**Background**

A university group studies walking and plays robot football. It needs a small two-legged humanoid robot that it can build, break and repair itself, and that stands on a table beside a laptop. Arms and covers aren't needed. The robot walks, looks about and finds a ball.

**Goals**

- Walk on a flat indoor floor in 20 mm steps, and turn 10 degrees in a step. Each foot must be placed and headed freely, with its sole level.
- Hold itself on one leg at any knee bend up to 80 degrees.
- Stand in its ready crouch on a floor 5 degrees out of level, in any direction.
- Turn the camera 70 degrees to each side and 50 degrees down.
- Run for half an hour at an average of 12 W.
- Know every joint's angle as soon as it is switched on.
- Let students change motors and joint sensors with hand tools. A new knee or ankle motor mustn't alter the leg's length or twist.

**Constraints**

- At most 320 mm tall with straight legs, 110 mm wide when standing, leads included, and 850 g with its battery.
- It carries only the group's camera: a 5 V serial module, 22 x 29.2 mm, with an M12 lens and two M1.6 screws 21.4 mm apart.
- It runs at 7.4 V. The lab has balance chargers for two-cell lithium packs, and the pack should stay in for charging. Programs come from a laptop by USB.
- One press by hand must cut the power to all motors. The legs may then fold, but no joint may come to rest on a part that it can damage.
- Five robots a year. This is a premium research tool: precision and repair matter more than cost.

**Design reasoning**

**What the legs must carry**

I size the drives at the 850 g limit, which is 8.34 N on one leg.

- A knee bent 80 degrees stands 67.5 x sin 40 = 43 mm ahead of the line from hip to ankle. That asks for 0.36 N m.
- With the load at the toe, 29.8 mm ahead of the ankle, ankle pitch needs 0.25 N m.
- The weight hung from a standing hip lies no further in than the other hip, 22 mm away: 0.18 N m in roll.

**Decisions**

1. **Fourteen axes.** A foot placed and headed freely needs six axes: yaw, roll and pitch at the hip, pitch at the knee, pitch and roll at the ankle. The head has pan and tilt.

2. **The motor is the limb.** A 20 mm coreless gearmotor lies along each thigh and shin. Set across the knee, the motor alone would be 34 mm long, while the limb centres are only 33 mm apart. Spreading the legs would lengthen every sway. A frame round the motor would add weight to a steel can that is already stiff. So an aluminium fork is screwed to the gearhead, and a clamp and arm hold the rear end. Fork 15, gearhead 8, can 25, shim 0.5 and arm 19 mm make the 67.5 mm link.

3. **Length and twist must come back after a repair.** Resting straight on the can, the arm would pass every error in a new motor's length on to the leg. So its foot lands on a shim, a steel ring on the can's rim, picked so that gearhead, can and ring make 33.5 mm. Rings from 0.2 to 0.8 mm, in steps of 0.05, suit motors up to 0.3 mm longer or shorter than drawn; one further out goes back. A 2.5 mm rod from clamp to fork sets the twist, and a tongue with 0.06 mm of play clocks the arm, so far only to 0.9 degrees. A clamp alone would leave both to the eye.

4. **Bevel gears turn the corner.** A worm could do it too, but it wastes power and takes every fall on locked teeth. The pair has 10 and 20 teeth of module 0.7. At the knee's 0.8 N m peak the tooth force is 0.8 / 5.84 mm = 137 N, and the root stress is about 137 / (2.6 x 0.58 x 0.37) = 245 MPa. Case-hardened 16MnCr5 allows 430; brass would not last. The flanks are closer to their limit, at an estimated 1390 of 1500 MPa. Both figures take the load as even along the tooth. The load factors have to be worked in before the gears are ordered; if they break a limit, the bridges must trip at a lower peak. A bronze bush carries the motor's shaft right behind the pinion. The wheel's square is bonded into the next link, so torque passes no loose fit.

5. **A hip in two crossings.** Yaw crosses roll, and roll crosses pitch 14.5 mm further back. One common crossing would be simpler to control, but the roll bevel pair already fills it. The 16 mm roll motor stands upright on the yaw axis and turns with the leg. The pitch motor lies outside the hip and drives the thigh through a 28:26 spur pair, a layshaft on the roll axis and a bevel pair. Yaw is a 17-tooth pinion on a sector of a 49-tooth wheel.

6. **A sensor at every joint.** Motor encoders would need homing, so each joint has a potentiometer. Hip pitch is the exception: its sensor sits on the layshaft and reads the roll and twice the pitch. The controller takes half the difference of two sensors, which costs 0.7 of one sensor's error.

7. **The pack goes on the back.** Four upright motors fill the trunk. The pack pulls the centre of mass back to an estimated x = -6 mm, 122 mm up, so the ready crouch sets the ankles at x = -18.4. The foot is 50 x 29 mm.

8. **The head's motors roll round fixed gears.** Each neck motor travels with the part that it moves, so the trunk needs no room for it.

**Torque, axis by axis**

| Axis | Needed, N m | Rated / peak |
|---|---|---|
| Hip yaw | 0.10: 8.34 N x 0.8 friction x 15.1 mm | 0.15 / 0.3 |
| Hip roll | 0.18 | 0.3 / 0.5 |
| Hip pitch | 0.07: 8.34 N x 8.5 mm (estimated) | 0.25 / 0.6 |
| Knee | 0.36 | 0.5 / 0.8 |
| Ankle pitch | 0.25 | 0.5 / 0.8 |
| Ankle roll | 0.05: 8.34 N x 6 mm at a 20 mm sway; 0.16 on the sole's outer edge | 0.1 / 0.25 |
| Head, each | 0.02: 60 g x 30 mm (estimated) | 0.05 / 0.15 |

The knee arm's waist, 4 x 5.6 mm, bears 800 / 14.9 = 54 MPa at the peak. The inner knee bearing then takes about 97 N across its axis and 57 N along it. I allow that only in stumbles, and it must be checked against the maker's static rating.

**Making five a year**

- Frames, forks, blocks and plates: 7075-T6, milled and tumbled. Five sets don't repay a casting mould. Pocket corners get cutter radii, and bearing seats get 0.02 mm for retaining compound.
- Joint shafts, layshafts and pan post: stainless 420, turned, hardened and ground. The tilt shaft turns slowly in soft bushes and stays plain 303.
- Yaw gear: C45, hobbed, hardened and ground. Small spur gears: hobbed brass or stainless.
- Motor and neck bushes: turned phosphor bronze.
- Limb shims: laser-cut from stainless 304 strip. A set of all thicknesses goes with each robot.
- Battery box, lid and loom clips: printed PA12, which takes grooves, slots and bosses in one piece.
- Bought: gearmotors, bevel gears cut to order, 28 ball bearings, potentiometers, camera, pack, switches and plugs.

**Power and leads**

- The pack is 7.4 V, 900 mAh. The bridges trip at 9.8 A in all, under a 12 A fuse.
- A latching stop button turns off the motor rail. A charge board fuses each cell lead on its way to a socket in the lid.
- Each joint has its own motor plug and sensor plug. Leads are laced on both sides of every joint they cross, with slack between. A clip beside the hip guides the leg's loom.

**Order of assembly**

1. Bond bearings; press dowels, rods, and the neck's bushes and gears.
2. Build each limb. Measure its motor with a caliper and pick the shim. The motor bush cures with the motor in place, so that it lines up.
3. Build each foot round its ankle block, then join foot, shin, thigh and hip block.
4. Fit uprights, yaw drives and roll motors to the pelvis, and close the frame with the top plate.
5. Lift each leg into its hip fork, push in the roll shaft, then add hanger and pitch motor.
6. Fit neck, head, board and box. Lace the leads, then lay in the pack.
7. Zero the sensors over USB, and test hanging before standing.

**Check against the brief**

- Height: met, 286 mm with straight legs. Width: met, 92 mm over the leads and 66 mm over the feet.
- Mass: 700 g by estimate; to be weighed.
- 20 mm step: the reach is met. With the hips 126 mm over the ankle pitch axis, a foot reaches √(135² - 126²) = 48 mm ahead. The sole stays level: a 20 mm sway takes 10 of ankle roll's 25 degrees, and ankle pitch follows the shin to 65 degrees forward and 45 back. The walk itself is to be tested.
- 10 degree turn: met. Side by side, the heels touch at 12 degrees.
- One leg at 80 degrees of knee bend: met on torque and travel. The thigh leans 40 of its 45 degrees. A 20 mm sway then takes nearly all of the 10 degrees of inward roll.
- 5 degree floor: met by estimate. The sole pad's front edge lies 16.9 mm ahead of the centre of mass, so it tips at 8 degrees.
- Camera: met, 80 degrees each way and 60 down.
- Half an hour: 6.66 Wh / 12 W = 33 minutes from a full pack. That is thin, and to be tested. Half an hour takes 90% of the charge, so a pack that has lost more than a tenth falls short: a larger one is needed, with a box to suit.
- Angles at switching on: met by the potentiometers; the one that turns furthest, at hip pitch, uses 180 of its 320 degrees.
- Repair: met for all sensors, and for eight motors with a soldering iron for their leads: the four in the limbs, hip pitch and ankle roll. All but the ankle roll motors run in bushes bonded round the old motor, with 0.015 mm of play a side. Whether a new shaft lines up there isn't shown; the bore must be settled from the maker's runout. The link's length comes back within 0.05 mm: half a shim step, 0.025, and 0.02 of caliper error. Its twist is missed: 0.06 mm of play over the tongue's 4 mm lets the arm turn 0.9 degrees either way, so the tongue must fit closer or be longer. Set screws alone hold the hip pitch pinions and toe horns on their shafts' flats. Partly missed for the other six motors, whose pinion or cap is held by compound and needs a puller or heat. The yaw and neck pinions and the caps need set screws or clamps instead; the room for these, and the longer shafts they may cost, have to be worked out. At 30 degrees of outward roll the hip pitch motor rises to 13.5 x sin 30 + 7.75 = 14.5 mm over the roll axis, 1 mm below the yaw pinion, which leaves no room for a hub. The outward roll stop must therefore come sooner, but still beyond the 10 degrees that a 20 mm sway takes.
- Camera module: met, by two M1.6 threads 21.4 mm apart in the head frame. USB: met, by a micro-B socket on the board. Charger: met, by a lead made up to fit the socket in the lid.
- Stop: the power cut is met. Metal stops lie beyond the legs' working ranges, except in inward hip roll, toe-out and toe-in, where the legs meet each other first. A knee pushed back stops 4 degrees past straight, on a finger of its arm; without that it would swing on to 113. The neck has no stops. Where the legs and head come to rest in those cases is to be tested. The neck needs stops in pan and in tilt that keep the head off the box and the lens off the trunk at any pan they allow, and the legs need pads where they meet, thin enough to leave the 10 degree turn. The neck's stops cost some backward lean, which the brief doesn't ask for.
- Cost: not costed.

The trade-offs I accept:

- Ankle roll holds the full weight continuously only within 12 mm of its axis.
- The legs can strike each other, so the controller must keep them apart. In the ready crouch the knee arms touch when one leg toes in 16 degrees, so it allows 15 there, or 7 with both legs together.
- Panned past 50 degrees, the head must lean back less, to miss the box. Once the neck has its stops, it leans back less at any pan.
- No joint has a brake, so the robot folds when its power is cut.

I have yet to draw the neck's stops, the earlier stop in outward roll, the legs' pads, the better tongue, the larger pack and its box, and the yaw and neck pinions and the caps held without compound into the model that follows. All of them hold up its release, because the brief asks for what each one mends.

design.py (build123d, millimetres) builds the pieces and their assembly, and ends with product, the parts list, where each made piece names the folder of its shop programs. Its other words: bodies: what moves as one, the first standing still; joins: how the copies of a body hold; joints: a tree, each at 0 in the pose drawn; couples: gears, screws, belts and cables; cables: drawn only; order: each copy with the way it comes from, and how far; show: about six seconds of the product at work; yearly: how many are made in a year; spec: the ratings, loads, sizes and flows of such a product; drives: what moves each axis; tools: tool points with their payload; balances: it walks, flies, swims or balances. Part 1 of 4:

FILE: design.py
"""Small armless biped: two six-axis legs, an open trunk, a pan-and-tilt camera head. x forward, y to its left, z up."""
from collections import defaultdict
from math import acos, asin, atan2, cos, degrees, hypot, pi, radians, sin, sqrt, tan

from build123d import *


# ---- skeleton and pose
LINK = 67.5                      # hip to knee, and knee to ankle
THIGH_LEAN, SHIN_LEAN = 32, 36
HIP_Y, LEG_Y, FOOT_Y = 11, 16.5, 14      # yaw and roll axes, limb centres, ankle roll axes
HIP_BACK = 14.5                  # pitch axis behind the yaw axis
ROLL_Z, ANKLE_RISE = 9, 12.6     # ankle roll axis over the floor, pitch axis over it
KNEE_X = LINK * sin(radians(THIGH_LEAN)) - HIP_BACK
ANKLE_X, ANKLE_Z = KNEE_X - LINK * sin(radians(SHIN_LEAN)), ROLL_Z + ANKLE_RISE
KNEE_Z = ANKLE_Z + LINK * cos(radians(SHIN_LEAN))
HIP_Z = KNEE_Z + LINK * cos(radians(THIGH_LEAN))
TILT_X, TILT_Z, PAN_X, LENS_Z = -5.5, 213.5, -12.5, 243

# ---- threads, fits, bearings
THREAD_PITCH = {1.6: 0.35, 2: 0.4}
CLEARANCE = {1.6: 1.8, 2: 2.2}
SINK_D = 4.5                     # ISO 10642 M2
LEAD = 0.3                       # lead-in of seats and shaft ends
PRESS, SLIDE, SLIP, RUN, END_PLAY = 0.03, 0.01, 0.02, 0.05, 0.1
SHAFT_D, SHAFT_FLAT = 4, 1.5     # the flat lies so far from the axis
JOURNAL_D, JOURNAL_FLAT = SHAFT_D - SLIDE, SHAFT_FLAT - SLIDE      # shafts slide through their bearings, wheels and eyes
COLLAR_D, COLLAR_T, SCREW_FLAT_L = 5, 0.7, 3.2      # a shaft's collar stops on an inner ring; the flat under its set screw
PIN_D, PIN_FLAT = 3, 1
DOWEL_D, DOWEL_L = 2.5, 6        # ISO 2338
DOWEL_SEAT = 2.48                # reamed under size where a dowel or rod is pressed in
FLANGED_D, BEARING_W, FLANGE_D, FLANGE_T, RING_BOSS_D = 7, 2.5, 8.2, 0.6, 5.6      # MF74ZZ
PLAIN_D, PLAIN_BOSS_D = 6, 5                                                       # MR63ZZ
LAY_BORE, LAY_D, LAY_BEARING_W, LAY_FLANGE_D, LAY_BOSS_D = 6, 10, 3, 11.2, 7       # MR106ZZ and MF106ZZ
THIN_BORE, THIN_D, THIN_W, THIN_BOSS_D, THIN_LIP_D = 15, 20, 3.5, 16.6, 18.6       # ET2015
FLANGED_SEAT, PLAIN_SEAT, LAY_SEAT, THIN_SEAT = (d + SLIP for d in (FLANGED_D, PLAIN_D, LAY_D, THIN_D))      # room for retaining compound
BOSS_T = 0.3                     # a boss that bears on an inner ring only
BUSH_D, BUSH_L, BUSH_FLANGE_D = 6, 2, 7
MOTOR_BUSH_D, MOTOR_BUSH_BORE, PITCH_BUSH_D, PITCH_BUSH_BORE, PITCH_BUSH_L = 5.5, 4.03, 5, 3.03, 1.6      # behind the motors' pinions

# ---- gears; all run greased
MODULE, PRESSURE_ANGLE, BACKLASH = 0.5, 20, 0.02      # the teeth of each gear are so much thinner
# The bevel gears are case-hardened steel, good for 1500 MPa on the flanks and 430 at the roots. At the knee's 0.5 and 0.8 N m
# their flanks bear 1100 and 1390 MPa, their roots 155 and 245.
BEVEL_MODULE, BEVEL_PRESSURE_ANGLE, BEVEL_PINION, BEVEL_WHEEL, BEVEL_FACE, BEVEL_SHIFT = 0.7, 25, 10, 20, 2.6, 0.2
PINION_FLOOR, PINION_NECK, PINION_SCREW, PINION_BACK, PINION_HUB_D = 7.2, 7.5, 9.1, 10.5, 6.6      # from the apex of the cones
SHAFT_TIP = PINION_FLOOR + 0.1
LEG_WHEEL, HIP_WHEEL, WHEEL_NOSE_D = (-0.4, 7.4), (1.7, 4.9), 7.4             # nose and back, from the apex
SQUARE_W, SQUARE_CORNER, SQUARE_L, EYE_SCREW = 5.4, 1.6, 2, 3.9               # a wheel's square in its link, and the set screw behind it
PINION, YAW_TEETH, NECK_TEETH, GEAR_W = 17, 49, 19, 2
PITCH_PINION, LAY_TEETH, LAY_W = 28, 26, 2.5                                  # the small wheel lets the hips pass each other in yaw
PITCH_HUB_D, PITCH_HUB_L = 8, 3      # with it the pitch pinion's flat bears 140 MPa at a stall
YAW_CENTRES, NECK_CENTRES = MODULE * (PINION + YAW_TEETH) / 2, MODULE * (PINION + NECK_TEETH) / 2
LAY_CENTRES = MODULE * (PITCH_PINION + LAY_TEETH) / 2

# ---- gearmotors; each has its mounting face at z = 0 and its shaft along +z
LEG_D, LEG_HEAD_L, LEG_CAN_L, LEG_CAP_D, LEG_PILOT_D, LEG_SCREW_R = 20, 8, 25, 17, 8, 7
ROLL_D, ROLL_HEAD_L, ROLL_CAN_L, ROLL_PILOT_D, ROLL_SCREW_R = 16, 5.2, 20.5, 6, 5.2
FLAT_D, FLAT_T, FLAT_CORNER, FLAT_SCREW_R = 15.5, 12, 3, 5.5
PITCH_BOX_L, PITCH_CAN_L, YAW_BOX_L, YAW_CAN_L = 10, 16.6, 9, 14.4
N20_D, N20_T, N20_BOX_L, N20_CAN_L, N20_SCREW_R = 12, 10, 9, 13, 4.5
ROUND_CAP_L, FLAT_CAP_L, TAG_L, PILOT_L, ROUND_PILOT_L = 1, 2, 1, 0.7, 1.5
LEG_TAG_R, ROLL_TAG_R, FLAT_TAG_R, N20_TAG_R = 6.4, 5, 5.5, 4.3
GEARBOX_BOSS_D, SHAFT_SUNK, THREAD_DEPTH = 4, 2.5, 4
SHORT_SHAFT, LONG_SHAFT, YAW_SHAFT, OUTPUT_FLAT_L, TAIL_D = 6.7, 10, 6.3, 3.5, 2

# ---- angle sensors
POT_R, POT_T, POT_TAB_W, POT_TAB_T, POT_REACH, ROTOR_D = 6, 2.5, 9.2, 1.2, 14.2, 5.8
POT_SCREW_AT, POT_SCREW_PITCH = 12, 5
SOCKET_X, SOCKET_AT, SOCKET_W, SOCKET_L, SOCKET_H, SOCKET_OUT = -3.7, 7.2, 4.7, 2.7, 1.75, 1.2      # JST SUR, under the bridge of the potentiometer's tab
SENSOR_BOARD_R, SENSOR_BOARD_T, SENSOR_HOLE_D = 5.4, 0.8, COLLAR_D + 0.4
SENSOR_T = SENSOR_BOARD_T + POT_T

# ---- leg fork, clamp and arms; y points outward from the limb's centre
CHEEK_R, CHEEK_T, FORK_FACE, FORK_T = 5, 2, 15, 2
FORK_OUT, FORK_IN, FORK_STEP_Y, FORK_STEP_Z = 7, -8, -5.5, 5.5      # inner faces of the cheeks, and the step in the inner one
FORK_RIB_Z, FORK_RIB_RELIEF = PINION_BACK + 0.3, 2.6      # the rib that carries the pinion's bush
EYE_R, WAIST_W, WAIST_Z, STEM_W = 4, 4, -5, 8.4      # the waist keeps the stem off the pinion's teeth
KNEE_BEND, KNEE_STOP, KNEE_BACK_STOP = 110, 113, 4      # the last is past straight
FINGER_X, FINGER_TOP, FINGER_W, FINGER_GAP = 9, 8.5, 3.5, 0.5      # the knee arm's finger ahead of the fork's outer cheek; it bears 110 MPa at the knee's peak
CLAMP_TOP = LINK - FORK_FACE - LEG_HEAD_L - LEG_CAN_L      # below the upper joint
CLAMP_D, CLAMP_H, CLAMP_GROOVE_D, CLAMP_GROOVE_W, CLAMP_SLIT = 23.8, 7, 22.6, 2.5, 1.2
PINCH_X, PINCH_END, PINCH_W, PINCH_ANGLE = -13.8, -15.8, 6.8, 32
LUG_Y, LUG_W, LUG_SCREW_X, LUG_SCREW_Y = -14.2, 12.4, 3.1, -12.1
BRIDGE_TOP, BRIDGE_T, ARM_W, ARM_FOOT_Y = -12.5, 3, 10, -8.9
TONGUE_H, TONGUE_Y, TONGUE_PLAY, ROD_L, ROD_SUNK = 0.8, -10.2, 0.06, 35, 0.2      # the arm's tongue in its clamp, and the rod from clamp to fork
SHIM_D, SHIM_BORE, SHIM_T = 19.8, 17.2, 0.5      # round the motor's brush cap; picked so that gearhead, can and shim make 33.5
HIP_SEAT, HIP_STEP_Y, HAUNCH_Y, HAUNCH_Z = -16.5, -9.9, -5.5, -18.1      # the hip arm's screws sit low, under the loom
LEG_OUT = LEG_Y - HIP_Y
KNEE_EYE = (-LEG_WHEEL[0], FORK_OUT - FLANGE_T - END_PLAY)

# ---- ankle block and foot; from the roll axis under the pitch axis
ANKLE_OUT = LEG_Y - FOOT_Y
ANKLE_FACE, ANKLE_FRONT_T, ANKLE_REAR, ANKLE_REAR_T = 21, 3.3, -14.5, 3
ANKLE_IN, ANKLE_BOTTOM, BAR_TOP, BAR_UNDER, WEB_Y, WEB_UNDER = -7.5, -5, 7.2, 5.4, 6.4, 2
ANKLE_POT_LEAN = 55
ROLL_STOP_Z, PITCH_STOP_Z = -7.7, 13.5      # tops of the foot's ledge and of the ankle block's lug
HORN_HUB_L, HORN_T, HORN_W, HORN_SCREW_R, HORN_LUG_W = 1.5, 2, 7, 6, 3.4
HORN_SET_SCREW = (BOSS_T + HORN_HUB_L + HORN_T) / 2
END_T, PAD_T, HEEL_GAP = 2, 0.5, 0.4
HEEL_FLANGE_W, HEEL_FLANGE_T, HEEL_SCREW_R = 5.5, 1, 4
HORN_X = ANKLE_FACE + ANKLE_FRONT_T
TOE, HEEL = HORN_X + HORN_HUB_L + HORN_T + END_T, ANKLE_REAR - SENSOR_T - HEEL_GAP - END_T
FOOT_IN, FOOT_OUT, INNER_RAIL, OUTER_RAIL, TOE_BAR, FOOT_CORNER = -10, 19, 2.5, 4, 4.5, 2.2
SOLE, RAIL_TOP, END_TOP, END_SHOULDER = PAD_T - ROLL_Z, -5.7, 4.5, 8
END_WINDOW = [(9, 0.8), (9, RAIL_TOP), (16, RAIL_TOP)]
FOOT_LUGS, FOOT_LUG_R, FOOT_LUG_T, FOOT_LUG_Z = (-2.5, 19), 2.3, 1.5, -4.2

# ---- hip block; from the pitch axis, on the roll axis
BLOCK_IN = HIP_WHEEL[1] + FLANGE_T      # a wall or cheek behind a hip wheel
BLOCK_OUT = BLOCK_IN + CHEEK_T
BLOCK_SIDE = 5.2                        # inner face of the wall beside the pitch motor
HIP_EYE = (-HIP_WHEEL[0] - LEG_OUT, BLOCK_SIDE - FLANGE_T - END_PLAY - LEG_OUT)
BLOCK_REAR, BLOCK_REAR_IN, HOUSING_H, FRONT_STOP = -14.4, -7.7, 13, -4.2
BLOCK_FRONT_IN, BLOCK_FRONT, BLOCK_NOSE, BLOCK_STEP = 9, 11, HIP_BACK + HIP_WHEEL[0], 4.5
WING_FACE, WING_T, PITCH_MOTOR_Y = -9.5, 2.5, LAY_CENTRES
LAY_SHOULDER, LAY_FRONT = BLOCK_REAR_IN - 0.1, BLOCK_REAR - FLANGE_T      # the outer faces of the lay pinion's two bearings
LAY_SPACER_D, LAY_SPACER_BORE, LAY_SPACER_L = 7.6, 6.1, LAY_SHOULDER - LAY_FRONT - 2 * LAY_BEARING_W
LAY_BACK = LAY_FRONT - LAY_W - 2 * BOSS_T
PITCH_SHAFT = WING_FACE - LAY_BACK - BOSS_T
EAR_Y, EAR_W, EAR_Z = 21.8, 4, 1.5      # the ear on the wing that carries the loom clip
CLIP_H, CLIP_BACK_T, CLIP_D, CLIP_BORE, CLIP_MOUTH, LOOM_X, LOOM_Y = 9, 1.8, 6, 3.8, 1.4, -7.3, 22.7

# ---- hip fork, hanger and yaw drive; from the crossing of the yaw and roll axes
BEAM_UNDER, BEAM_TOP, BEAM_W, CHEEK_NECK_W = 13, 15.5, 7.2, 8.8
KEY_W, KEY_H, KEY_FROM, KEY_PLAY = 4.4, 0.8, 3.4, 0.1
YAW_STOP_R, YAW_STOP, YAW_GROOVE_W, YAW_GROOVE_DEPTH = 12.4, 32, 2.9, 1.6
HANGER_IN = LAY_BACK - FLANGE_T - HIP_BACK
HANGER_HEAD_T, HANGER_FOOT_L, HANGER_UNDER, HANGER_SCREW_Y = 4, 7.1, 10.2, 1.7
BEAM_END = HANGER_IN - CHEEK_T + HANGER_HEAD_T
HANGER_DOWEL_X, HANGER_SCREW_X = BEAM_END + 1.9, BEAM_END + 5.2
SECTOR_TEETH, YAW_DRIVE_ANGLE, FORK_SCREW_SEAT, ROLL_SCREW_SEAT = 17, 26, 3.5, 2.8
PELVIS_UNDER, PELVIS_T = BEAM_TOP + GEAR_W + BOSS_T, 4
ROLL_FACE = PELVIS_UNDER + THIN_W
ROLL_END = ROLL_FACE + ROLL_HEAD_L + ROLL_CAN_L + ROUND_CAP_L
YAW_MOTOR_X, YAW_MOTOR_Y = -YAW_CENTRES * sin(radians(YAW_DRIVE_ANGLE)), HIP_Y + YAW_CENTRES * cos(radians(YAW_DRIVE_ANGLE))
CAP_D, CAP_SKIRT, CAP_ROOM, CAP_ROOM_D, CAP_H, CAP_WINDOW_W, CAP_WINDOW_R = 17.8, 3, 1.5, 13.5, 2.7, 5, 3.5
TOP_UNDER, TOP_T, TOP_LOBE_R, YAW_POT_ANGLE = ROLL_END + CAP_H + 0.4 + SENSOR_T, BEARING_W, 8.5, 25

# ---- trunk
PELVIS_Z, TOP_Z = HIP_Z + PELVIS_UNDER, HIP_Z + TOP_UNDER
PELVIS_W, PELVIS_FRONT, PELVIS_LOBE_R = 65, 2.2, 11.7
LACING_HOLE_D, LACING_XS, LACING_Y, REAR_LACING_Y, BOARD_LACING = 1, (-15.6, 0.6), 30.6, 12, (-14.5, 25.4)
STRIP_FRONT, STRIP_W, STRIP_T, STRIP_RIB_X, STRIP_RIB_W, STRIP_SCREW_X, STRIP_TOP_SCREW_X = 7.3, 7.6, 1.6, 1.1, 3.6, 5, 3
POST_BACK, POST_FRONT, POST_IN, POST_T, POST_HEAD_R = -17.5, -12.5, 14, 4, 5.5
POST_X, POST_Y = (POST_BACK + POST_FRONT) / 2, POST_IN + POST_T / 2
TOP_LUG_W, TOP_LUG_H, POST_TIE_Z, TILT_POT_ANGLE = 4.5, 4.6, 201, 25
TOP_SCREW_Z = TOP_T + TOP_LUG_H - 2
BOARD_X, BOARD_Z, BOARD_W, BOARD_H, BOARD_T, BOARD_SCREWS = -18.5, 185, 61, 54, 1.6, (-9, 19)

# ---- plugs and battery box; in the board's frame: x to the robot's right, y up, z backward
PLUG_PITCH, PLUG_ROW, PLUG_ROWS, PLUG_X, NECK_PLUG_X, PLUG_W, PLUG_H = 1.25, 4.3, 12, 27.8, 21.9, 3.2, 5.4
PLUG_PIN_D = 0.5
PACK_PLUG, SWITCH_PLUG, SWITCH_WAYS, USB_SOCKET = (20.8, -20.5), (6, -24.6), 6, (4.6, -17.6)
POWER_PITCH, POWER_PIN_D, HEADER_L, HEADER_W, MATED_H, POWER_CUP = 5, 1.8, 10.2, 5.2, 16, 2.5      # XT30
BOX_W, BOX_LOW, BOX_HIGH, BOX_FRONT, BOX_SEAM, BOX_BACK, BOX_WALL, LID_T = 38, -33, 47, 6.4, 19, 22, 1.3, 1.5
BOX_SILL, POD_EDGE = -12.6, -1.4      # under the sill, beside the pod for the switches, a finger and thumb reach the plugs
VENT_YS, VENT_L, VENT_W = (32, 41.5), 5, 3.5
BOX_POST_D, BOX_SCREW_SEAT, LID_SCREWS, LID_BOSS_D, LID_SINK, INSERT_D, INSERT_L = 5.5, 3, ((-6.5, 42.6), (-4.6, -22.1)), 6, 1.8, 3, 4
BATTERY, BATTERY_Y, FOAM_T, LEAD_NOTCH = (34, 49, 13), 13.4, 2, (11.5, 17.5, 16.5)
SWITCH_YS, SWITCH_BODY, SWITCH_D = (-16.8, -27.4), (13, 8, 10), 6
SWITCH_LUG, SWITCH_LUG_AT, SWITCH_BUSH, SWITCH_LEVER = 4, 2.4, 8, 5
START_Y, START_D, START_FLATS, START_L, START_LUG, START_LUG_AT, START_BUSH, START_CAP = 42.5, 7.8, 6.2, 5, 2, 1.5, 5, 3
WIRE_HOLES, WIRE_HOLE_D, POD_WINDOW = ((-11.3, START_Y), (-5.2, -16)), 3, (9.6, 5.1)      # ways for the switches' leads
CHARGE_BOARD, CHARGE_X, CHARGE_Y, CHARGE_GUIDE, CHARGE_GROOVE, PARTITION_T, PRINT_GAP = (17, 14.2, 1), 5.7, 45, 2, 0.8, 0.8, 0.2
CHARGE_SOCKET, CHARGE_PLUG, CHARGE_PITCH, CHARGE_PLUG_PITCH, CHARGE_PIN_D = (-2.5, 2.6), (-4, -3.15), 2, 1.2, 0.75      # on the charge board
CHARGE_SOCKET_SIZE, CHARGE_MOUTH, CHARGE_PLUG_SIZE = (10, 7.7, 4.8), 6.3, (4.6, 6.7, 1.55)      # JST PH, side entry; Molex Pico-EZmate
CHARGE_NOTCH = (8.8, CHARGE_X + CHARGE_BOARD[0] / 2 - CHARGE_GROOVE)
SWITCH_Z = (BOX_FRONT + BOX_WALL + BOX_BACK) / 2

# ---- neck and head
TILT_MOTOR_ANGLE, TILT_FACE, TILT_PLATE_T = 12, 10.3, 2
TILT_MOTOR = (NECK_CENTRES * cos(radians(TILT_MOTOR_ANGLE)), NECK_CENTRES * sin(radians(TILT_MOTOR_ANGLE)))
TILT_GEAR_Y = POST_IN + POST_T + BOSS_T      # the teeth of tilt gear and pinion stand clear of the upright
NECK_HALF, NECK_R, NECK_TOP, NECK_SCREW_Y = POST_IN - BOSS_T - END_PLAY / 2, 3.3, 4, -8
HEAD_Z, HEAD_FLOOR_T, HEAD_H, HEAD_W, HEAD_TAIL_R = 227.5, 3.2, 30, 14.4, 4.5      # its floor passes over the uprights at any pan and tilt
WEB_BACK, WEB_FRONT, HEAD_SCREW_Y, HEAD_PLATE_T, HEAD_PLATE_FRONT = 14.3, 17.3, 4.8, 2, 19.5
WEB_X = (WEB_BACK + WEB_FRONT) / 2
PAN_GEAR_L, PAN_SCREW_SEAT = HEAD_Z - BOSS_T - TILT_Z - NECK_TOP, 1.4
RING_GROOVE_D, RING_D, RING_T, RING_GROOVE_W = 3.2, 7, 0.6, 0.65      # DIN 6799
CAMERA_W, CAMERA_H, CAMERA_T, CAMERA_SPACER, CAMERA_SCREW_Y = 22, 30, 1, 0.7, 10.7
HOLDER_W, HOLDER_L, BARREL_L, LENS_NECK_D, LENS_NECK_L, LENS_D, LENS_L, GLASS_D = 16, 7.5, 5.5, 12, 5, 15, 5.8, 7
CAMERA_PLUG = (-11, -7.5, -14.5, -6.3, -9)      # x from, to; y from, to; z of its mouth
CAMERA_CHIP, CAMERA_CHIP_XS, CAMERA_CHIP_Y, CAMERA_SIDE_CHIPS = (2, 2.5, 1), (-4.5, 4.5, 8.5), 11.8, ((10, -2), (6, -2), (10, -5.5), (6, -5.5))
CAMERA_LAMP_D, CAMERA_LAMP_X = 3, -9

CUT = Mode.SUBTRACT
UP = (Align.CENTER, Align.CENTER, Align.MIN)
X, Y, Z = Vector(1, 0, 0), Vector(0, 1, 0), Vector(0, 0, 1)


# ================================================================ features
def level(z):
    return Plane.XY.offset(z)


def ahead(x):
    """A sketch plane with y and z, extruded toward +x."""
    return Plane.YZ.offset(x)


def across(y):
    """A sketch plane with x and z, extruded toward -y."""
    return Plane.XZ.offset(-y)


def span(u0, u1, v0, v1, corner=0, mode=Mode.ADD):
    with Locations(((u0 + u1) / 2, (v0 + v1) / 2)):
        if corner:
            RectangleRounded(abs(u1 - u0), abs(v1 - v0), corner, mode=mode)
        else:
            Rectangle(abs(u1 - u0), abs(v1 - v0), mode=mode)


def block(x0, x1, y0, y1, z0, z1, mode=Mode.ADD):
    with Locations(((x0 + x1) / 2, (y0 + y1) / 2, (z0 + z1) / 2)):
        Box(abs(x1 - x0), abs(y1 - y0), abs(z1 - z0), mode=mode)


def boss(d, at, along, length, mode=Mode.ADD):
    with Locations(Plane(at, z_dir=along)):
        Cylinder(d / 2, length, align=UP, mode=mode)


def drill(d, at, along, depth):
    boss(d, at, along, depth, CUT)


def sink(d, at, along, depth=1.2):
    """A 90 degree countersink or lead-in, d across at its mouth."""
    with Locations(Plane(at, z_dir=along)):
        Cone(d / 2, d / 2 - depth, depth, align=UP, mode=CUT)


def seat(d, at, along, depth, through=False):
    """A reamed bore with a lead-in, at both ends if it goes through."""
    drill(d, at, along, depth)
    sink(d + 2 * LEAD, at, along, 2 * LEAD)
    if through:
        sink(d + 2 * LEAD, Vector(at) + along * depth, -along, 2 * LEAD)


def tap_blind(d, at, along, depth):
    """A thread of this depth in a hole that is drilled two pitches deeper."""
    drill(d, at, along, depth)
    drill(d - THREAD_PITCH[d], at, along, depth + 2 * THREAD_PITCH[d])


def turned(*points):
    """Revolves an outline of (radius, z) about z."""
    with BuildSketch(Plane.XZ) as outline:
        Polygon(*points, align=None)
    revolve(outline.sketch, Axis.Z)


def stepped(*steps, start=0):
    """A shaft of (diameter, end) steps along z, chamfered at both ends."""
    points, z = [], start
    for d, end in steps:
        points += [(d / 2, z), (d / 2, end)]
        z = end
    first, last = points[0][0], points[-1][0]
    turned((0, start), (first - LEAD, start), (first, start + LEAD), *points[1:-1], (last, z - LEAD), (last - LEAD, z), (0, z))


def flat(at, z0, z1):
    """The flat of a shaft, facing +x."""
    block(at, at + 1, -SHAFT_D, SHAFT_D, z0, z1, CUT)


def d_bore(d, at, z0, z1):
    """A bore for a shaft with a flat."""
    with BuildSketch(level(z0)) as section:
        Circle(d / 2)
        span(at, d, -d, d, mode=CUT)
    extrude(section.sketch, z1 - z0, mode=CUT)


def wheel_seat(at, along, depth, screw_way):
    """An eye, from the face that takes its wheel: the pocket for the wheel's square, the shaft's bore, the set screw's thread."""
    with BuildSketch(Plane(at, x_dir=screw_way, z_dir=along)) as pocket:
        RectangleRounded(SQUARE_W + 2 * SLIP, SQUARE_W + 2 * SLIP, SQUARE_CORNER)
    extrude(pocket.sketch, SQUARE_L + 0.2, mode=CUT)
    drill(SHAFT_D, at, along, depth)
    drill(2, Vector(at) + along * EYE_SCREW, screw_way, EYE_R)


def axle(steps, flats):
    with BuildPart() as shaft:
        stepped(*steps)
        for ends in flats:
            flat(JOURNAL_FLAT, *ends)
    return shaft.part


def flanged_bush(d, bore, length, mouth):
    """Its flange lies under z = 0; mouth: the end at which the bore has its lead-in."""
    turned((0, -BOSS_T), (BUSH_FLANGE_D / 2, -BOSS_T), (BUSH_FLANGE_D / 2, 0), (d / 2, 0), (d / 2, length - LEAD), (d / 2 - LEAD, length), (0, length))
    seat(bore, (0, 0, mouth), Z if mouth < 0 else -Z, length + BOSS_T)


def screw_flat(at):
    return at - SCREW_FLAT_L / 2, at + SCREW_FLAT_L / 2


def corners(sketch, *places):
    return [sketch.vertices().sort_by_distance((u, v, 0))[0] for u, v in places]


def turn(point, angle):
    a = radians(angle)
    return point[0] * cos(a) - point[1] * sin(a), point[0] * sin(a) + point[1] * cos(a)


def sensor_screws(angle=0):
    """Where a sensor's two screws stand, with its tab turned from the second axis by angle."""
    return [turn((k * POT_SCREW_PITCH / 2, POT_SCREW_AT), angle) for k in (-1, 1)]


def sensor_pad(radius, angle=0):
    """The outline of a sensor, or of the pad that carries one."""
    with BuildSketch() as pad:
        Circle(radius)
        span(-POT_TAB_W / 2, POT_TAB_W / 2, 0, POT_REACH)
        fillet(pad.vertices().group_by(Axis.Y)[-1], 2)
        fillet([v for v in pad.vertices() if 1 < v.Y < radius], 2.5)
    return pad.sketch.rotate(Axis.Z, angle)


def mirrored(piece):
    with BuildPart() as other:
        add(piece)
        mirror(about=Plane.XZ, mode=Mode.REPLACE)
    return other.part


def half_tooth(teeth, radius):
    """Half the angle that an involute tooth takes at this radius."""
    pitch_r, angle = MODULE * teeth / 2, radians(PRESSURE_ANGLE)
    here = acos(min(1, pitch_r * cos(angle) / radius))
    return (MODULE * pi / 2 - BACKLASH) / (2 * pitch_r) + tan(angle) - angle - tan(here) + here


def spur_outline(teeth):
    """Involute teeth, the first on +x."""
    pitch_r = MODULE * teeth / 2
    floor, root, tip = pitch_r - 1.25 * MODULE, pitch_r - MODULE, pitch_r + MODULE
    foot = max(root, pitch_r * cos(radians(PRESSURE_ANGLE)))
    with BuildSketch() as wheel:
        with BuildLine():
            for k in range(teeth):
                def on(r, side, k=k):
                    return turn((r, 0), 360 * k / teeth + side * degrees(half_tooth(teeth, r)))
                for side in (-1, 1):
                    ThreePointArc(on(foot, side), on(pitch_r, side), on(tip, side))
                    if foot > root:
                        Line(on(root, side), on(foot, side))
                ThreePointArc(on(tip, -1), on(tip, 0), on(tip, 1))
                ThreePointArc(on(root, 1), on(floor, 0, k + 0.5), on(root, -1, k + 1))
        make_face()
    return wheel.sketch


class BevelCone:
    """The pitch cone of a bevel gear whose apex is the origin and whose back looks along +z."""

    def __init__(self, teeth, mate, shift):
        self.teeth, self.shift, self.angle = teeth, shift, atan2(teeth, mate)
        self.radius, self.height = BEVEL_MODULE * teeth / 2, BEVEL_MODULE * mate / 2
        self.length = hypot(self.radius, self.height)
        self.small = 1 - BEVEL_FACE / self.length
        self.tip, self.root = BEVEL_MODULE * (1 + shift), BEVEL_MODULE * (shift - 1.2)

    def at(self, rise, size=1):
        return size * (self.radius + rise * cos(self.angle)), size * (self.height - rise * sin(self.angle))

    def blank(self, rim):
        """The outline of the toothed ring, with a rim of this depth under the roots."""
        return [self.at(self.root - rim, self.small), self.at(self.tip, self.small), self.at(self.tip), self.at(self.root - rim)]

    def half_tooth(self, rise):
        """Half the angle that a tooth takes so far over the pitch cone; its flank is a spherical involute."""
        pressure = radians(BEVEL_PRESSURE_ANGLE)
        base = asin(sin(self.angle) * cos(pressure))

        def rolled(cone):
            return acos(cos(cone) / cos(base)) / sin(base) - acos(tan(base) / tan(cone)) if cone > base else 0

        thickness = BEVEL_MODULE * (pi / 2 + 2 * self.shift * tan(pressure)) - BACKLASH
        return thickness / (2 * self.radius) + rolled(self.angle) - rolled(self.angle + atan2(rise, self.length))

    def gap(self):
        along, lowest = Vector(self.radius, 0, self.height).normalized(), BEVEL_MODULE * (self.shift - 0.8)
        rises = [self.root, *(lowest + (self.tip + 0.05 - lowest) * k / 6 for k in range(7))]
        section = []
        for side, rise in [(1, r) for r in rises] + [(0, self.tip + 0.2)] + [(-1, r) for r in reversed(rises)]:
            angle, (r, z) = side * (pi / self.teeth - self.half_tooth(rise)), self.at(rise)
            point = Vector(r * cos(angle), r * sin(angle), z)
            section.append(point * (self.length / point.dot(along)))
        ends = [Wire.make_polygon([p * size for p in section]) for size in (self.small - 0.03, 1.01)]
        return Solid.make_loft(ends, ruled=True)

    def cut_teeth(self):
        gap = self.gap()
        with PolarLocations(0, self.teeth, start_angle=180 / self.teeth):
            add(gap, mode=CUT)


# ================================================================ foot and ankle
def make_foot_left():
    with BuildPart() as foot:
        with BuildSketch(ahead(HEEL)) as end:
            Polygon((FOOT_IN, SOLE), (FOOT_OUT, SOLE), (FOOT_OUT, RAIL_TOP), (END_SHOULDER, END_TOP), (FOOT_IN, END_TOP), align=None)
            fillet(end.vertices().group_by(Axis.Y)[-1], 3)
        extrude(amount=TOE - HEEL)
        block(HEEL + END_T, TOE - END_T, FOOT_IN, FOOT_OUT, RAIL_TOP, END_TOP, CUT)
        with BuildSketch(ahead(HEEL)) as window:
            Polygon(*END_WINDOW, align=None)
            fillet(window.vertices(), 0.8)
        extrude(amount=TOE - HEEL, mode=CUT)
        with BuildSketch(level(ROLL_STOP_Z)):
            span(HEEL + END_T, TOE - TOE_BAR, FOOT_IN + INNER_RAIL, FOOT_OUT - OUTER_RAIL, FOOT_CORNER)
        extrude(amount=RAIL_TOP - ROLL_STOP_Z, mode=CUT)
        with BuildSketch(level(SOLE)):      # leaves a ledge on which the ankle block's front plate stops in roll
            span(HEEL + END_T, ANKLE_FACE, FOOT_IN + INNER_RAIL, FOOT_OUT - OUTER_RAIL, FOOT_CORNER)
            span(HEEL + END_T, TOE - TOE_BAR, END_SHOULDER, FOOT_OUT - OUTER_RAIL, FOOT_CORNER)
        extrude(amount=ROLL_STOP_Z - SOLE, mode=CUT)
        with BuildSketch(across(FOOT_OUT - OUTER_RAIL + FOOT_LUG_T)):      # two eyes on the outer rail
            for x in FOOT_LUGS:
                span(x - FOOT_LUG_R, x + FOOT_LUG_R, RAIL_TOP, FOOT_LUG_Z)
                with Locations((x, FOOT_LUG_Z)):
                    Circle(FOOT_LUG_R)
                    Circle(CLEARANCE[1.6] / 2, mode=CUT)
        extrude(amount=FOOT_LUG_T)
        for k in (-1, 1):
            drill(CLEARANCE[1.6], (TOE, k * HORN_SCREW_R, 0), -X, END_T)
        seat(SHAFT_D, (HEEL, 0, 0), X, END_T)      # for the heel pin and its screw
        drill(1.6, (HEEL, 0, -HEEL_SCREW_R), X, END_T)
    return foot.part


def make_foot_right():
    return mirrored(make_foot_left())


def make_sole_pad():
    with BuildPart() as pad:
        with BuildSketch():
            RectangleRounded(TOE - HEEL - 1, FOOT_OUT - FOOT_IN - 1, 1.5)
        extrude(amount=PAD_T)
    return pad.part


def make_toe_horn():
    with BuildPart() as horn:
        with BuildSketch(level(HORN_HUB_L)):
            SlotCenterToCenter(2 * HORN_SCREW_R, HORN_W, rotation=90)
            with Locations((0, HORN_SCREW_R), (0, -HORN_SCREW_R)):
                Circle(1.6 / 2, mode=CUT)
        extrude(amount=HORN_T)
        Cylinder(PLAIN_BOSS_D / 2, HORN_HUB_L, align=UP)
        with BuildSketch(level(BOSS_T)):      # lug for the set screw; the heads of the motor's screws swing past it
            Polygon((0, -PLAIN_BOSS_D / 2), (HORN_W / 2, -HORN_LUG_W / 2), (HORN_W / 2, HORN_LUG_W / 2), (0, PLAIN_BOSS_D / 2), align=None)
        extrude(amount=HORN_HUB_L - BOSS_T)
        d_bore(PIN_D + SLIP, PIN_FLAT + SLIP, 0, HORN_HUB_L + HORN_T)
        drill(2, (0, 0, HORN_SET_SCREW), X, HORN_W / 2)
    return horn.part


HEEL_PIN_SHOULDER = ANKLE_REAR - HEEL - END_PLAY
HEEL_PIN_STEPS = [(SHAFT_D - SLIP, HEEL_PIN_SHOULDER), (PIN_D - SLIDE, HEEL_PIN_SHOULDER + BEARING_W)]


def make_heel_pin():
    """It slides in, and is drawn out again, by its flange; one screw holds and clocks it."""
    with BuildPart() as pin:
        with BuildSketch():
            with Locations((-HEEL_SCREW_R / 2, 0)):
                SlotCenterToCenter(HEEL_SCREW_R, HEEL_FLANGE_W)
            with Locations((-HEEL_SCREW_R, 0)):
                Circle(CLEARANCE[1.6] / 2, mode=CUT)
        extrude(amount=-HEEL_FLANGE_T)
        stepped(*HEEL_PIN_STEPS, start=-HEEL_FLANGE_T)
        flat(JOURNAL_FLAT, END_T + HEEL_GAP / 2, HEEL_PIN_SHOULDER)
    return pin.part


def make_ankle_block_left():
    near, far, cheek = ANKLE_OUT + KNEE_EYE[0], ANKLE_OUT + KNEE_EYE[1] - BOSS_T, ANKLE_OUT + FORK_OUT
    with BuildPart() as ankle:
        with BuildSketch(ahead(ANKLE_REAR)):      # angle bar over the motor
            span(near, far, BAR_UNDER, BAR_TOP)
            span(WEB_Y, far, WEB_UNDER, BAR_TOP)
        extrude(amount=ANKLE_FACE - ANKLE_REAR)
        with BuildSketch(ahead(ANKLE_FACE)) as front:
            span(ANKLE_IN, far, ANKLE_BOTTOM, BAR_TOP)
            fillet(corners(front, (ANKLE_IN, ANKLE_BOTTOM), (far, ANKLE_BOTTOM), (ANKLE_IN, BAR_TOP)), 2)
        extrude(amount=ANKLE_FRONT_T)
        with BuildSketch(ahead(ANKLE_REAR)) as rear:
            add(sensor_pad(CHEEK_R, -ANKLE_POT_LEAN))
            span(cheek, cheek + CHEEK_T, BAR_TOP, PITCH_STOP_Z)      # lug on which the fork's outer cheek stops when the shin leans back
            fillet([v for v in rear.vertices() if cheek - 0.1 < v.X < cheek + CHEEK_T + 0.1 and BAR_TOP < v.Y < ANKLE_RISE], 1.1)
        extrude(amount=ANKLE_REAR_T)
        with BuildSketch(across(far)):
            span(-EYE_R, EYE_R, BAR_TOP, ANKLE_RISE)
            with Locations((0, ANKLE_RISE)):
                Circle(EYE_R)
        extrude(amount=far - near)
        boss(RING_BOSS_D, (0, far, ANKLE_RISE), Y, BOSS_T)
        wheel_seat((0, near, ANKLE_RISE), Y, far + BOSS_T - near, X)
        sink(SHAFT_D + 2 * LEAD, (0, far + BOSS_T, ANKLE_RISE), -Y, 2 * LEAD)
        for x, way, thick in ((HORN_X, -X, ANKLE_FRONT_T), (ANKLE_REAR, X, ANKLE_REAR_T)):      # MR63 seats in line
            seat(PLAIN_SEAT, (x, 0, 0), way, thick)
        for k in (-1, 1):      # N20 face
            drill(CLEARANCE[1.6], (HORN_X, k * N20_SCREW_R, 0), -X, ANKLE_FRONT_T)
        for y, z in sensor_screws(-ANKLE_POT_LEAN):
            drill(1.6, (ANKLE_REAR, y, z), X, ANKLE_REAR_T)
    return ankle.part


def make_ankle_block_right():
    return mirrored(make_ankle_block_left())


# ================================================================ thigh and shin
def make_leg_fork():
    under, outer, inner, lug_r = FORK_FACE - FORK_T, FORK_OUT + CHEEK_T, FORK_IN - CHEEK_T, LUG_SCREW_Y - LUG_Y
    with BuildPart() as fork:
        with BuildSketch(level(under)) as plate:
            Circle(LEG_D / 2)
            span(-LEG_D, LEG_D, outer, LEG_D, mode=CUT)
            with Locations((0, LUG_SCREW_Y / 2)):      # lug for the rod
                SlotCenterToCenter(-LUG_SCREW_Y, 2 * lug_r, rotation=90)
            fillet(corners(plate, (-lug_r, -LEG_D / 2), (lug_r, -LEG_D / 2)), 2.2)
        extrude(amount=FORK_T)
        with BuildSketch(ahead(0)):      # straight outer cheek, stepped inner cheek
            span(FORK_OUT, outer, 0, under)
            span(FORK_STEP_Y - CHEEK_T, FORK_STEP_Y, FORK_STEP_Z, under)
            span(inner, FORK_STEP_Y, FORK_STEP_Z, FORK_STEP_Z + CHEEK_T)
            span(inner, FORK_IN, 0, FORK_STEP_Z)
        extrude(amount=CHEEK_R, both=True)
        with BuildSketch(level(FORK_RIB_Z)):      # rib from cheek to cheek, relieved for the motor's screws
            span(-CHEEK_R, CHEEK_R, FORK_STEP_Y, FORK_OUT)
            with GridLocations(2 * LEG_SCREW_R, 0, 2, 1):
                Circle(FORK_RIB_RELIEF, mode=CUT)
        extrude(amount=under - FORK_RIB_Z)
        for y in (FORK_OUT, inner):
            boss(2 * CHEEK_R, (0, y, 0), Y, CHEEK_T)
            seat(FLANGED_SEAT, (0, y, 0), Y, CHEEK_T, through=True)
        seat(LEG_PILOT_D, (0, 0, FORK_FACE), -Z, FORK_T)      # 20 mm gearhead face
        seat(MOTOR_BUSH_D, (0, 0, under), -Z, under - FORK_RIB_Z)
        seat(DOWEL_D + SLIP, (0, LUG_SCREW_Y, FORK_FACE), -Z, FORK_T)
        for k in (-1, 1):
            drill(CLEARANCE[2], (k * LEG_SCREW_R, 0, under), Z, FORK_T)
            sink(SINK_D, (k * LEG_SCREW_R, 0, under), Z)
        for x, z in sensor_screws():
            tap_blind(1.6, (x, outer, z), -Y, 2.6)
    return fork.part


LEG_BUSH_L = FORK_FACE - FORK_T - FORK_RIB_Z


def make_leg_motor_bush():
    """It carries the knee's or ankle's motor shaft right behind the pinion; it is bonded with the motor in place, so that it lines up."""
    with BuildPart() as bush:
        flanged_bush(MOTOR_BUSH_D - SLIP, MOTOR_BUSH_BORE, LEG_BUSH_L, -BOSS_T)
    return bush.part


JOINT_SHAFT_START = FORK_IN - CHEEK_T
JOINT_COLLAR, JOINT_SHAFT_L = FORK_OUT - FLANGE_T + BEARING_W - JOINT_SHAFT_START, FORK_OUT + CHEEK_T + SENSOR_T - JOINT_SHAFT_START
JOINT_SHAFT_STEPS = [(JOURNAL_D, JOINT_COLLAR), (COLLAR_D, JOINT_COLLAR + COLLAR_T), (JOURNAL_D, JOINT_SHAFT_L)]
JOINT_SHAFT_FLATS = [screw_flat(KNEE_EYE[0] + EYE_SCREW - JOINT_SHAFT_START), (JOINT_SHAFT_L - POT_T, JOINT_SHAFT_L)]


def make_joint_shaft():
    return axle(JOINT_SHAFT_STEPS, JOINT_SHAFT_FLATS)


GROOVE_CUTTER_D, GROOVE_FROM, GROOVE_TO = 12, -32, 154      # the groove runs out before the lugs
PINCH = Rot(0, 0, PINCH_ANGLE)


def make_limb_clamp():
    """Its rod slides into the fork's lug and sets the limb's twist; its slot clocks the arm. The right leg takes it upside down."""
    floor = CLAMP_H / 2 - TONGUE_H
    with BuildPart() as clamp:
        with BuildSketch() as outline:
            Circle(CLAMP_D / 2)
            with Locations(PINCH):
                span(PINCH_END, 0, -PINCH_W / 2, PINCH_W / 2, 0.8)
            span(-LUG_W / 2, LUG_W / 2, LUG_Y, 0, 0.8)
            fillet([v for v in outline.vertices() if abs(hypot(v.X, v.Y) - CLAMP_D / 2) < 0.01 and v.X < CLAMP_D / 4], 1.1)
        extrude(amount=CLAMP_H / 2, both=True)
        with BuildSketch():
            SlotArc(CenterArc((0, 0), (CLAMP_GROOVE_D + GROOVE_CUTTER_D) / 2, GROOVE_FROM, GROOVE_TO - GROOVE_FROM, mode=Mode.PRIVATE), GROOVE_CUTTER_D)
        extrude(amount=CLAMP_GROOVE_W / 2, both=True, mode=CUT)
        seat(LEG_D + SLIP, (0, 0, CLAMP_H / 2), -Z, CLAMP_H, through=True)
        with Locations(PINCH):
            block(PINCH_END - 1, 0, -CLAMP_SLIT / 2, CLAMP_SLIT / 2, -CLAMP_H, CLAMP_H, CUT)
            drill(CLEARANCE[2], (PINCH_X, 0, 0), Y, PINCH_W / 2 + 1)
            drill(2, (PINCH_X, 0, 0), -Y, PINCH_W / 2 + 1)
        for k in (-1, 1):
            block(-(ARM_W + TONGUE_PLAY) / 2, (ARM_W + TONGUE_PLAY) / 2, LUG_Y, 0, k * floor, k * CLAMP_H / 2, CUT)
            drill(2, (k * LUG_SCREW_X, LUG_SCREW_Y, CLAMP_H / 2), -Z, CLAMP_H)
        seat(DOWEL_SEAT, (0, LUG_SCREW_Y, floor), -Z, 2 * floor, through=True)
    return clamp.part


def make_limb_shim():
    with BuildPart() as shim:
        Cylinder(SHIM_D / 2, SHIM_T, align=UP)
        drill(SHIM_BORE, (0, 0, 0), Z, SHIM_T)
    return shim.part


def limb_arm(near, far, screw_seat, shoulder=None, front=1):
    """The arm that hangs a limb on its upper joint: a foot on the clamp, a bridge over the motor's end, a stem and an eye.
    The foot lands on the shim on the rim of the motor's can, and so sets the limb's length. front: the side of x that looks ahead."""
    with BuildPart() as arm:
        with BuildSketch(across(far - BOSS_T)) as stem:
            Polygon(*((k * w / 2, z) for k in (-1, 1) for w, z in ((WAIST_W, 0), (WAIST_W, WAIST_Z), (STEM_W, BRIDGE_TOP))[::-k]), align=None)
            Circle(EYE_R)
            fillet([v for v in stem.vertices() if WAIST_Z + 0.1 < v.Y < -1], 1.6)
        extrude(amount=far - BOSS_T - near)
        if shoulder:      # its roof lands flat on the edge of the fork's outer cheek
            lean = radians(KNEE_STOP - 90)
            ridge = -CHEEK_R / cos(lean)
            with BuildSketch(across(shoulder)):
                Polygon((0, ridge), *((k * STEM_W, ridge - STEM_W * tan(lean)) for k in (-1, 1)), align=None)
                span(-STEM_W, STEM_W, BRIDGE_TOP, ridge - STEM_W * tan(lean))
                add(stem.sketch_local, mode=Mode.INTERSECT)
            extrude(amount=shoulder - near)
            back, root = radians(KNEE_BACK_STOP), BRIDGE_TOP - 1      # its finger lands flat on the front edge of the same cheek
            face = [((CHEEK_R + z * sin(back)) / cos(back), z) for z in (FINGER_TOP, 0)]
            finger = [(0, root), (ARM_W / 2, root), (FINGER_X, WAIST_Z), (FINGER_X, FINGER_TOP), *face, (0, 0)]
            with BuildSketch(across(shoulder)):
                Polygon(*[(front * x, z) for x, z in finger][::front], align=None)
                Circle(CHEEK_R + FINGER_GAP, mode=CUT)
            extrude(amount=FINGER_W)
        with BuildSketch(ahead(0)):
            span(LUG_Y, shoulder or far - BOSS_T, BRIDGE_TOP - BRIDGE_T, BRIDGE_TOP)
            span(LUG_Y, ARM_FOOT_Y, SHIM_T - CLAMP_TOP, BRIDGE_TOP)
            if screw_seat < BRIDGE_TOP:
                span(ARM_FOOT_Y, HAUNCH_Y, HAUNCH_Z, BRIDGE_TOP)
                span(LUG_Y, HIP_STEP_Y, screw_seat, BRIDGE_TOP, mode=CUT)
        extrude(amount=ARM_W / 2, both=True)
        with BuildSketch(across(TONGUE_Y)) as tongue:
            span(-ARM_W / 2, ARM_W / 2, -CLAMP_TOP - TONGUE_H, SHIM_T - CLAMP_TOP)
            chamfer(tongue.vertices().group_by(Axis.Y)[0], LEAD)
        extrude(amount=TONGUE_Y - LUG_Y)
        boss(RING_BOSS_D, (0, far, 0), -Y, BOSS_T)
        wheel_seat((0, near, 0), Y, far - near, Z)
        sink(SHAFT_D + 2 * LEAD, (0, far, 0), -Y, 2 * LEAD)
        for k in (-1, 1):
            drill(CLEARANCE[2], (k * LUG_SCREW_X, LUG_SCREW_Y, screw_seat), -Z, CLAMP_TOP + TONGUE_H + screw_seat)
    return arm.part


def make_knee_arm_left(front=1):
    """Its roof and its finger are the knee's stops."""
    return limb_arm(*KNEE_EYE, BRIDGE_TOP, FORK_OUT + CHEEK_T - 0.2, front)


def make_knee_arm_right():
    """The right leg's links are turned half round, so its finger stands on the other side."""
    return make_knee_arm_left(-1)


def make_hip_arm():
    return limb_arm(*HIP_EYE, HIP_SEAT)


# ================================================================ hip
def make_hip_block_left():
    """The lower edges of its housing and of its front wall are the stops on which the hip arm's stem lands."""
    side = BLOCK_SIDE + CHEEK_T
    with BuildPart() as hip:
        block(BLOCK_REAR, BLOCK_REAR_IN, -BLOCK_OUT, side, -HOUSING_H / 2, HOUSING_H / 2)
        block(BLOCK_REAR_IN, BLOCK_STEP, -BLOCK_OUT, side, -CHEEK_R, CHEEK_R)
        block(BLOCK_STEP, BLOCK_FRONT, -BLOCK_OUT, side, FRONT_STOP, EYE_R)
        boss(2 * EYE_R, (BLOCK_FRONT, 0, 0), X, BLOCK_NOSE - BLOCK_FRONT)
        with BuildSketch(ahead(WING_FACE - WING_T)):      # wing for the pitch motor
            span(side, PITCH_MOTOR_Y, -HOUSING_H / 2, HOUSING_H / 2)
            with Locations((PITCH_MOTOR_Y, 0)):
                RectangleRounded(FLAT_T, FLAT_D + 1, FLAT_CORNER + 1)
            with Locations((EAR_Y - EAR_W / 2, EAR_Z)):
                SlotCenterToCenter(EAR_W, EAR_W)
        extrude(amount=WING_T)
        drill(1.6, (WING_FACE, EAR_Y, EAR_Z), -X, WING_T)
        with BuildSketch():
            span(BLOCK_REAR_IN, BLOCK_FRONT_IN, -BLOCK_IN, BLOCK_SIDE, 1.1)
        extrude(amount=CHEEK_R, both=True, mode=CUT)
        for y in (-BLOCK_OUT, BLOCK_SIDE):
            seat(FLANGED_SEAT, (0, y, 0), Y, CHEEK_T, through=True)
        seat(LAY_SEAT, (BLOCK_REAR, 0, 0), X, BLOCK_REAR_IN - BLOCK_REAR + 1)
        wheel_seat((BLOCK_NOSE, 0, 0), -X, BLOCK_NOSE - BLOCK_FRONT_IN, Y)
        drill(GEARBOX_BOSS_D, (WING_FACE, PITCH_MOTOR_Y, 0), -X, WING_T)      # flat gearbox face
        seat(PITCH_BUSH_D, (WING_FACE - WING_T, PITCH_MOTOR_Y, 0), X, PITCH_BUSH_L)
        for k in (-1, 1):
            at = (WING_FACE - WING_T, PITCH_MOTOR_Y, k * FLAT_SCREW_R)
            drill(CLEARANCE[2], at, X, WING_T)
            sink(SINK_D, at, X)
    return hip.part


def make_hip_block_right():
    return mirrored(make_hip_block_left())


def make_loom_clip():
    """Two open rings that guide a leg's leads; they straddle the hip block's ear. x and y as in the hip block."""
    back, inner, outer = WING_FACE - WING_T - CLIP_BACK_T, LOOM_Y - CLIP_D / 2, LOOM_Y + CLIP_D / 2
    with BuildPart() as clip:
        with BuildSketch() as outline:
            span(back, LOOM_X, inner, outer)
            fillet(outline.vertices().group_by(Axis.X)[0], 0.5)
            with Locations((LOOM_X, LOOM_Y)):
                Circle(CLIP_D / 2)
                Circle(CLIP_BORE / 2, mode=CUT)
            span(LOOM_X, LOOM_X + CLIP_D, LOOM_Y - CLIP_MOUTH / 2, LOOM_Y + CLIP_MOUTH / 2, mode=CUT)
        extrude(amount=CLIP_H / 2, both=True)
        block(WING_FACE - WING_T, LOOM_X + CLIP_D, inner, outer, -EAR_W / 2 - 0.2, EAR_W / 2 + 0.2, CUT)
        drill(2, (back, EAR_Y, 0), X, CLIP_BACK_T)
    return clip.part


PITCH_SHAFT_START = -BLOCK_SIDE - CHEEK_T
PITCH_COLLAR = HIP_WHEEL[1] + BEARING_W - PITCH_SHAFT_START
PITCH_SHAFT_STEPS = [(JOURNAL_D, PITCH_COLLAR), (COLLAR_D, PITCH_COLLAR + COLLAR_T)]
PITCH_SHAFT_FLATS = [screw_flat(HIP_WHEEL[0] - EYE_SCREW - PITCH_SHAFT_START)]


def make_hip_pitch_shaft():
    return axle(PITCH_SHAFT_STEPS, PITCH_SHAFT_FLATS)


ROLL_SHAFT_START = BLOCK_FRONT_IN - HIP_BACK
ROLL_COLLAR, ROLL_SHAFT_L = HIP_WHEEL[1] + BEARING_W - ROLL_SHAFT_START, BLOCK_OUT + SENSOR_T - ROLL_SHAFT_START
ROLL_SHAFT_STEPS = [(JOURNAL_D, ROLL_COLLAR), (COLLAR_D, ROLL_COLLAR + COLLAR_T), (JOURNAL_D, ROLL_SHAFT_L)]

ROLL_SHAFT_FLATS = [screw_flat(HIP_WHEEL[0] - EYE_SCREW - ROLL_SHAFT_START), (ROLL_SHAFT_L - POT_T, ROLL_SHAFT_L)]


def make_hip_roll_shaft():
    return axle(ROLL_SHAFT_STEPS, ROLL_SHAFT_FLATS)


LAY_CHEEK = -LAY_BACK + FLANGE_T + CHEEK_T - PINION_FLOOR
LAYSHAFT_STEPS = [(SHAFT_D - SLIP, -LAY_FRONT - PINION_FLOOR), (SHAFT_D + PRESS, -LAY_BACK - PINION_FLOOR), (JOURNAL_D, LAY_CHEEK + SENSOR_T)]
LAYSHAFT_FLATS = [(0, LAYSHAFT_STEPS[0][1]), (LAY_CHEEK + SENSOR_BOARD_T, LAY_CHEEK + SENSOR_T)]


def make_layshaft():
    return axle(LAYSHAFT_STEPS, LAYSHAFT_FLATS)


def make_layshaft_spacer():
    with BuildPart() as spacer:
        Cylinder(LAY_SPACER_D / 2, LAY_SPACER_L, align=UP)
        drill(LAY_SPACER_BORE, (0, 0, 0), Z, LAY_SPACER_L)
    return spacer.part


def make_layshaft_gear():
    with BuildPart() as gear:
        extrude(level(BOSS_T) * spur_outline(LAY_TEETH), LAY_W)
        Cylinder(LAY_BOSS_D / 2, BOSS_T, align=UP)
        Cylinder(RING_BOSS_D / 2, LAY_W + 2 * BOSS_T, align=UP)
        seat(SHAFT_D, (0, 0, 0), Z, LAY_W + 2 * BOSS_T)
    return gear.part


PITCH_PINION_L = PITCH_HUB_L + LAY_W


def make_pitch_pinion():
    """Its hub stops on the end of the shaft's flat; a set screw keeps it there."""
    with BuildPart() as pinion:
        extrude(level(PITCH_HUB_L) * spur_outline(PITCH_PINION), LAY_W)
        turned((0, 0), (PITCH_HUB_D / 2 - LEAD, 0), (PITCH_HUB_D / 2, LEAD), (PITCH_HUB_D / 2, PITCH_HUB_L), (0, PITCH_HUB_L))
        d_bore(PIN_D + SLIP, PIN_FLAT + SLIP, 0, PITCH_PINION_L)
        drill(2, (0, 0, PITCH_HUB_L / 2), X, PITCH_HUB_D / 2)
    return pinion.part


def make_pitch_motor_bush():
    """It carries the pitch motor's shaft right behind the pinion."""
    with BuildPart() as bush:
        stepped((PITCH_BUSH_D - SLIP, PITCH_BUSH_L))
        drill(PITCH_BUSH_BORE, (0, 0, 0), Z, PITCH_BUSH_L)
    return bush.part


def make_motor_pinion():
    """The flat takes the torque; a medium retaining compound keeps it on the shaft, and lets go under a puller."""
    with BuildPart() as pinion:
        extrude(spur_outline(PINION), GEAR_W)
        d_bore(PIN_D + SLIP, PIN_FLAT + SLIP, 0, GEAR_W)
    return pinion.part


def roll_cheek(x):
    """An upright cheek on the roll axis, with its bearing seat."""
    with BuildSketch(ahead(x)) as cheek:
        Circle(CHEEK_R)
        span(-CHEEK_NECK_W / 2, CHEEK_NECK_W / 2, 0, BEAM_TOP)
        fillet([v for v in cheek.vertices() if 1 < v.Y < CHEEK_R], 3.2)
    extrude(cheek.sketch, CHEEK_T)
    seat(FLANGED_SEAT, (x, 0, 0), X, CHEEK_T, through=True)


def make_hip_fork():
    """The roll motor's bush pilots it in the yaw gear, and two keys clock it."""
    key_top, slot = BEAM_TOP + KEY_H, (DOWEL_D + SLIP) / 2
    with BuildPart() as fork:
        roll_cheek(BLOCK_IN)
        block(BEAM_END, BLOCK_IN, -BEAM_W / 2, BEAM_W / 2, BEAM_UNDER, BEAM_TOP)
        block(ROLL_SCREW_R - 1.7, BLOCK_IN, -1.4, 1.4, PINION_BACK + 0.4, BEAM_UNDER)      # rib round the front thread
        for k in (-1, 1):
            block(k * KEY_FROM, k * BLOCK_OUT, -KEY_W / 2, KEY_W / 2, BEAM_TOP, key_top)
        drill(MOTOR_BUSH_D, (0, 0, BEAM_TOP), -Z, BEAM_TOP - BEAM_UNDER)
        drill(1.6, (-ROLL_SCREW_R, 0, key_top), -Z, key_top - BEAM_UNDER)
        tap_blind(1.6, (ROLL_SCREW_R, 0, key_top), -Z, 4)
        seat(DOWEL_SEAT, (-YAW_STOP_R, 0, BEAM_TOP), -Z, BEAM_TOP - BEAM_UNDER)
        with BuildSketch(level(BEAM_UNDER)):      # flared slot for the hanger's dowel
            with Locations((BEAM_END, 0)):
                SlotCenterToCenter(2 * (HANGER_DOWEL_X + 0.2 - BEAM_END), 2 * slot)
                RegularPolygon(slot + 0.4, 4)
        extrude(amount=BEAM_TOP - BEAM_UNDER, mode=CUT)
        for k in (-1, 1):
            drill(CLEARANCE[1.6], (HANGER_SCREW_X, k * HANGER_SCREW_Y, BEAM_TOP), -Z, BEAM_TOP - BEAM_UNDER)
        for y, z in sensor_screws():
            drill(1.6, (BLOCK_IN, y, z), X, CHEEK_T)
    return fork.part


MOTOR_BUSH_START = PINION_BACK + 0.3 - BEAM_TOP
MOTOR_BUSH_STEPS = [(MOTOR_BUSH_D - SLIP, 0), (ROLL_PILOT_D - SLIP, ROLL_FACE - BEAM_TOP - ROUND_PILOT_L - 0.2)]


def make_roll_motor_bush():
    """It carries the roll motor's shaft right behind the pinion."""
    with BuildPart() as bush:
        stepped(*MOTOR_BUSH_STEPS, start=MOTOR_BUSH_START)
        seat(MOTOR_BUSH_BORE, (0, 0, MOTOR_BUSH_STEPS[-1][1]), -Z, MOTOR_BUSH_STEPS[-1][1] - MOTOR_BUSH_START)
    return bush.part


def make_hip_hanger():
    """The side of its foot is the stop on which the hip block's wing lands in outward roll."""
    back = HANGER_IN - CHEEK_T
    with BuildPart() as hanger:
        roll_cheek(back)
        block(back, BEAM_END, -CHEEK_NECK_W / 2, CHEEK_NECK_W / 2, HANGER_UNDER, BEAM_TOP)
        block(BEAM_END, BEAM_END + HANGER_FOOT_L, -BEAM_W / 2, BEAM_W / 2, HANGER_UNDER, BEAM_UNDER)
        drill(DOWEL_SEAT, (HANGER_DOWEL_X, 0, HANGER_UNDER), Z, BEAM_UNDER - HANGER_UNDER)
        for k in (-1, 1):
            drill(1.6, (HANGER_SCREW_X, k * HANGER_SCREW_Y, HANGER_UNDER), Z, BEAM_UNDER - HANGER_UNDER)
        for y, z in sensor_screws():
            tap_blind(1.6, (back, y, z), X, 2.6)
    return hanger.part


SECTOR_HALF = 180 * SECTOR_TEETH / YAW_TEETH
YAW_GEAR_H = ROLL_FACE - BEAM_TOP
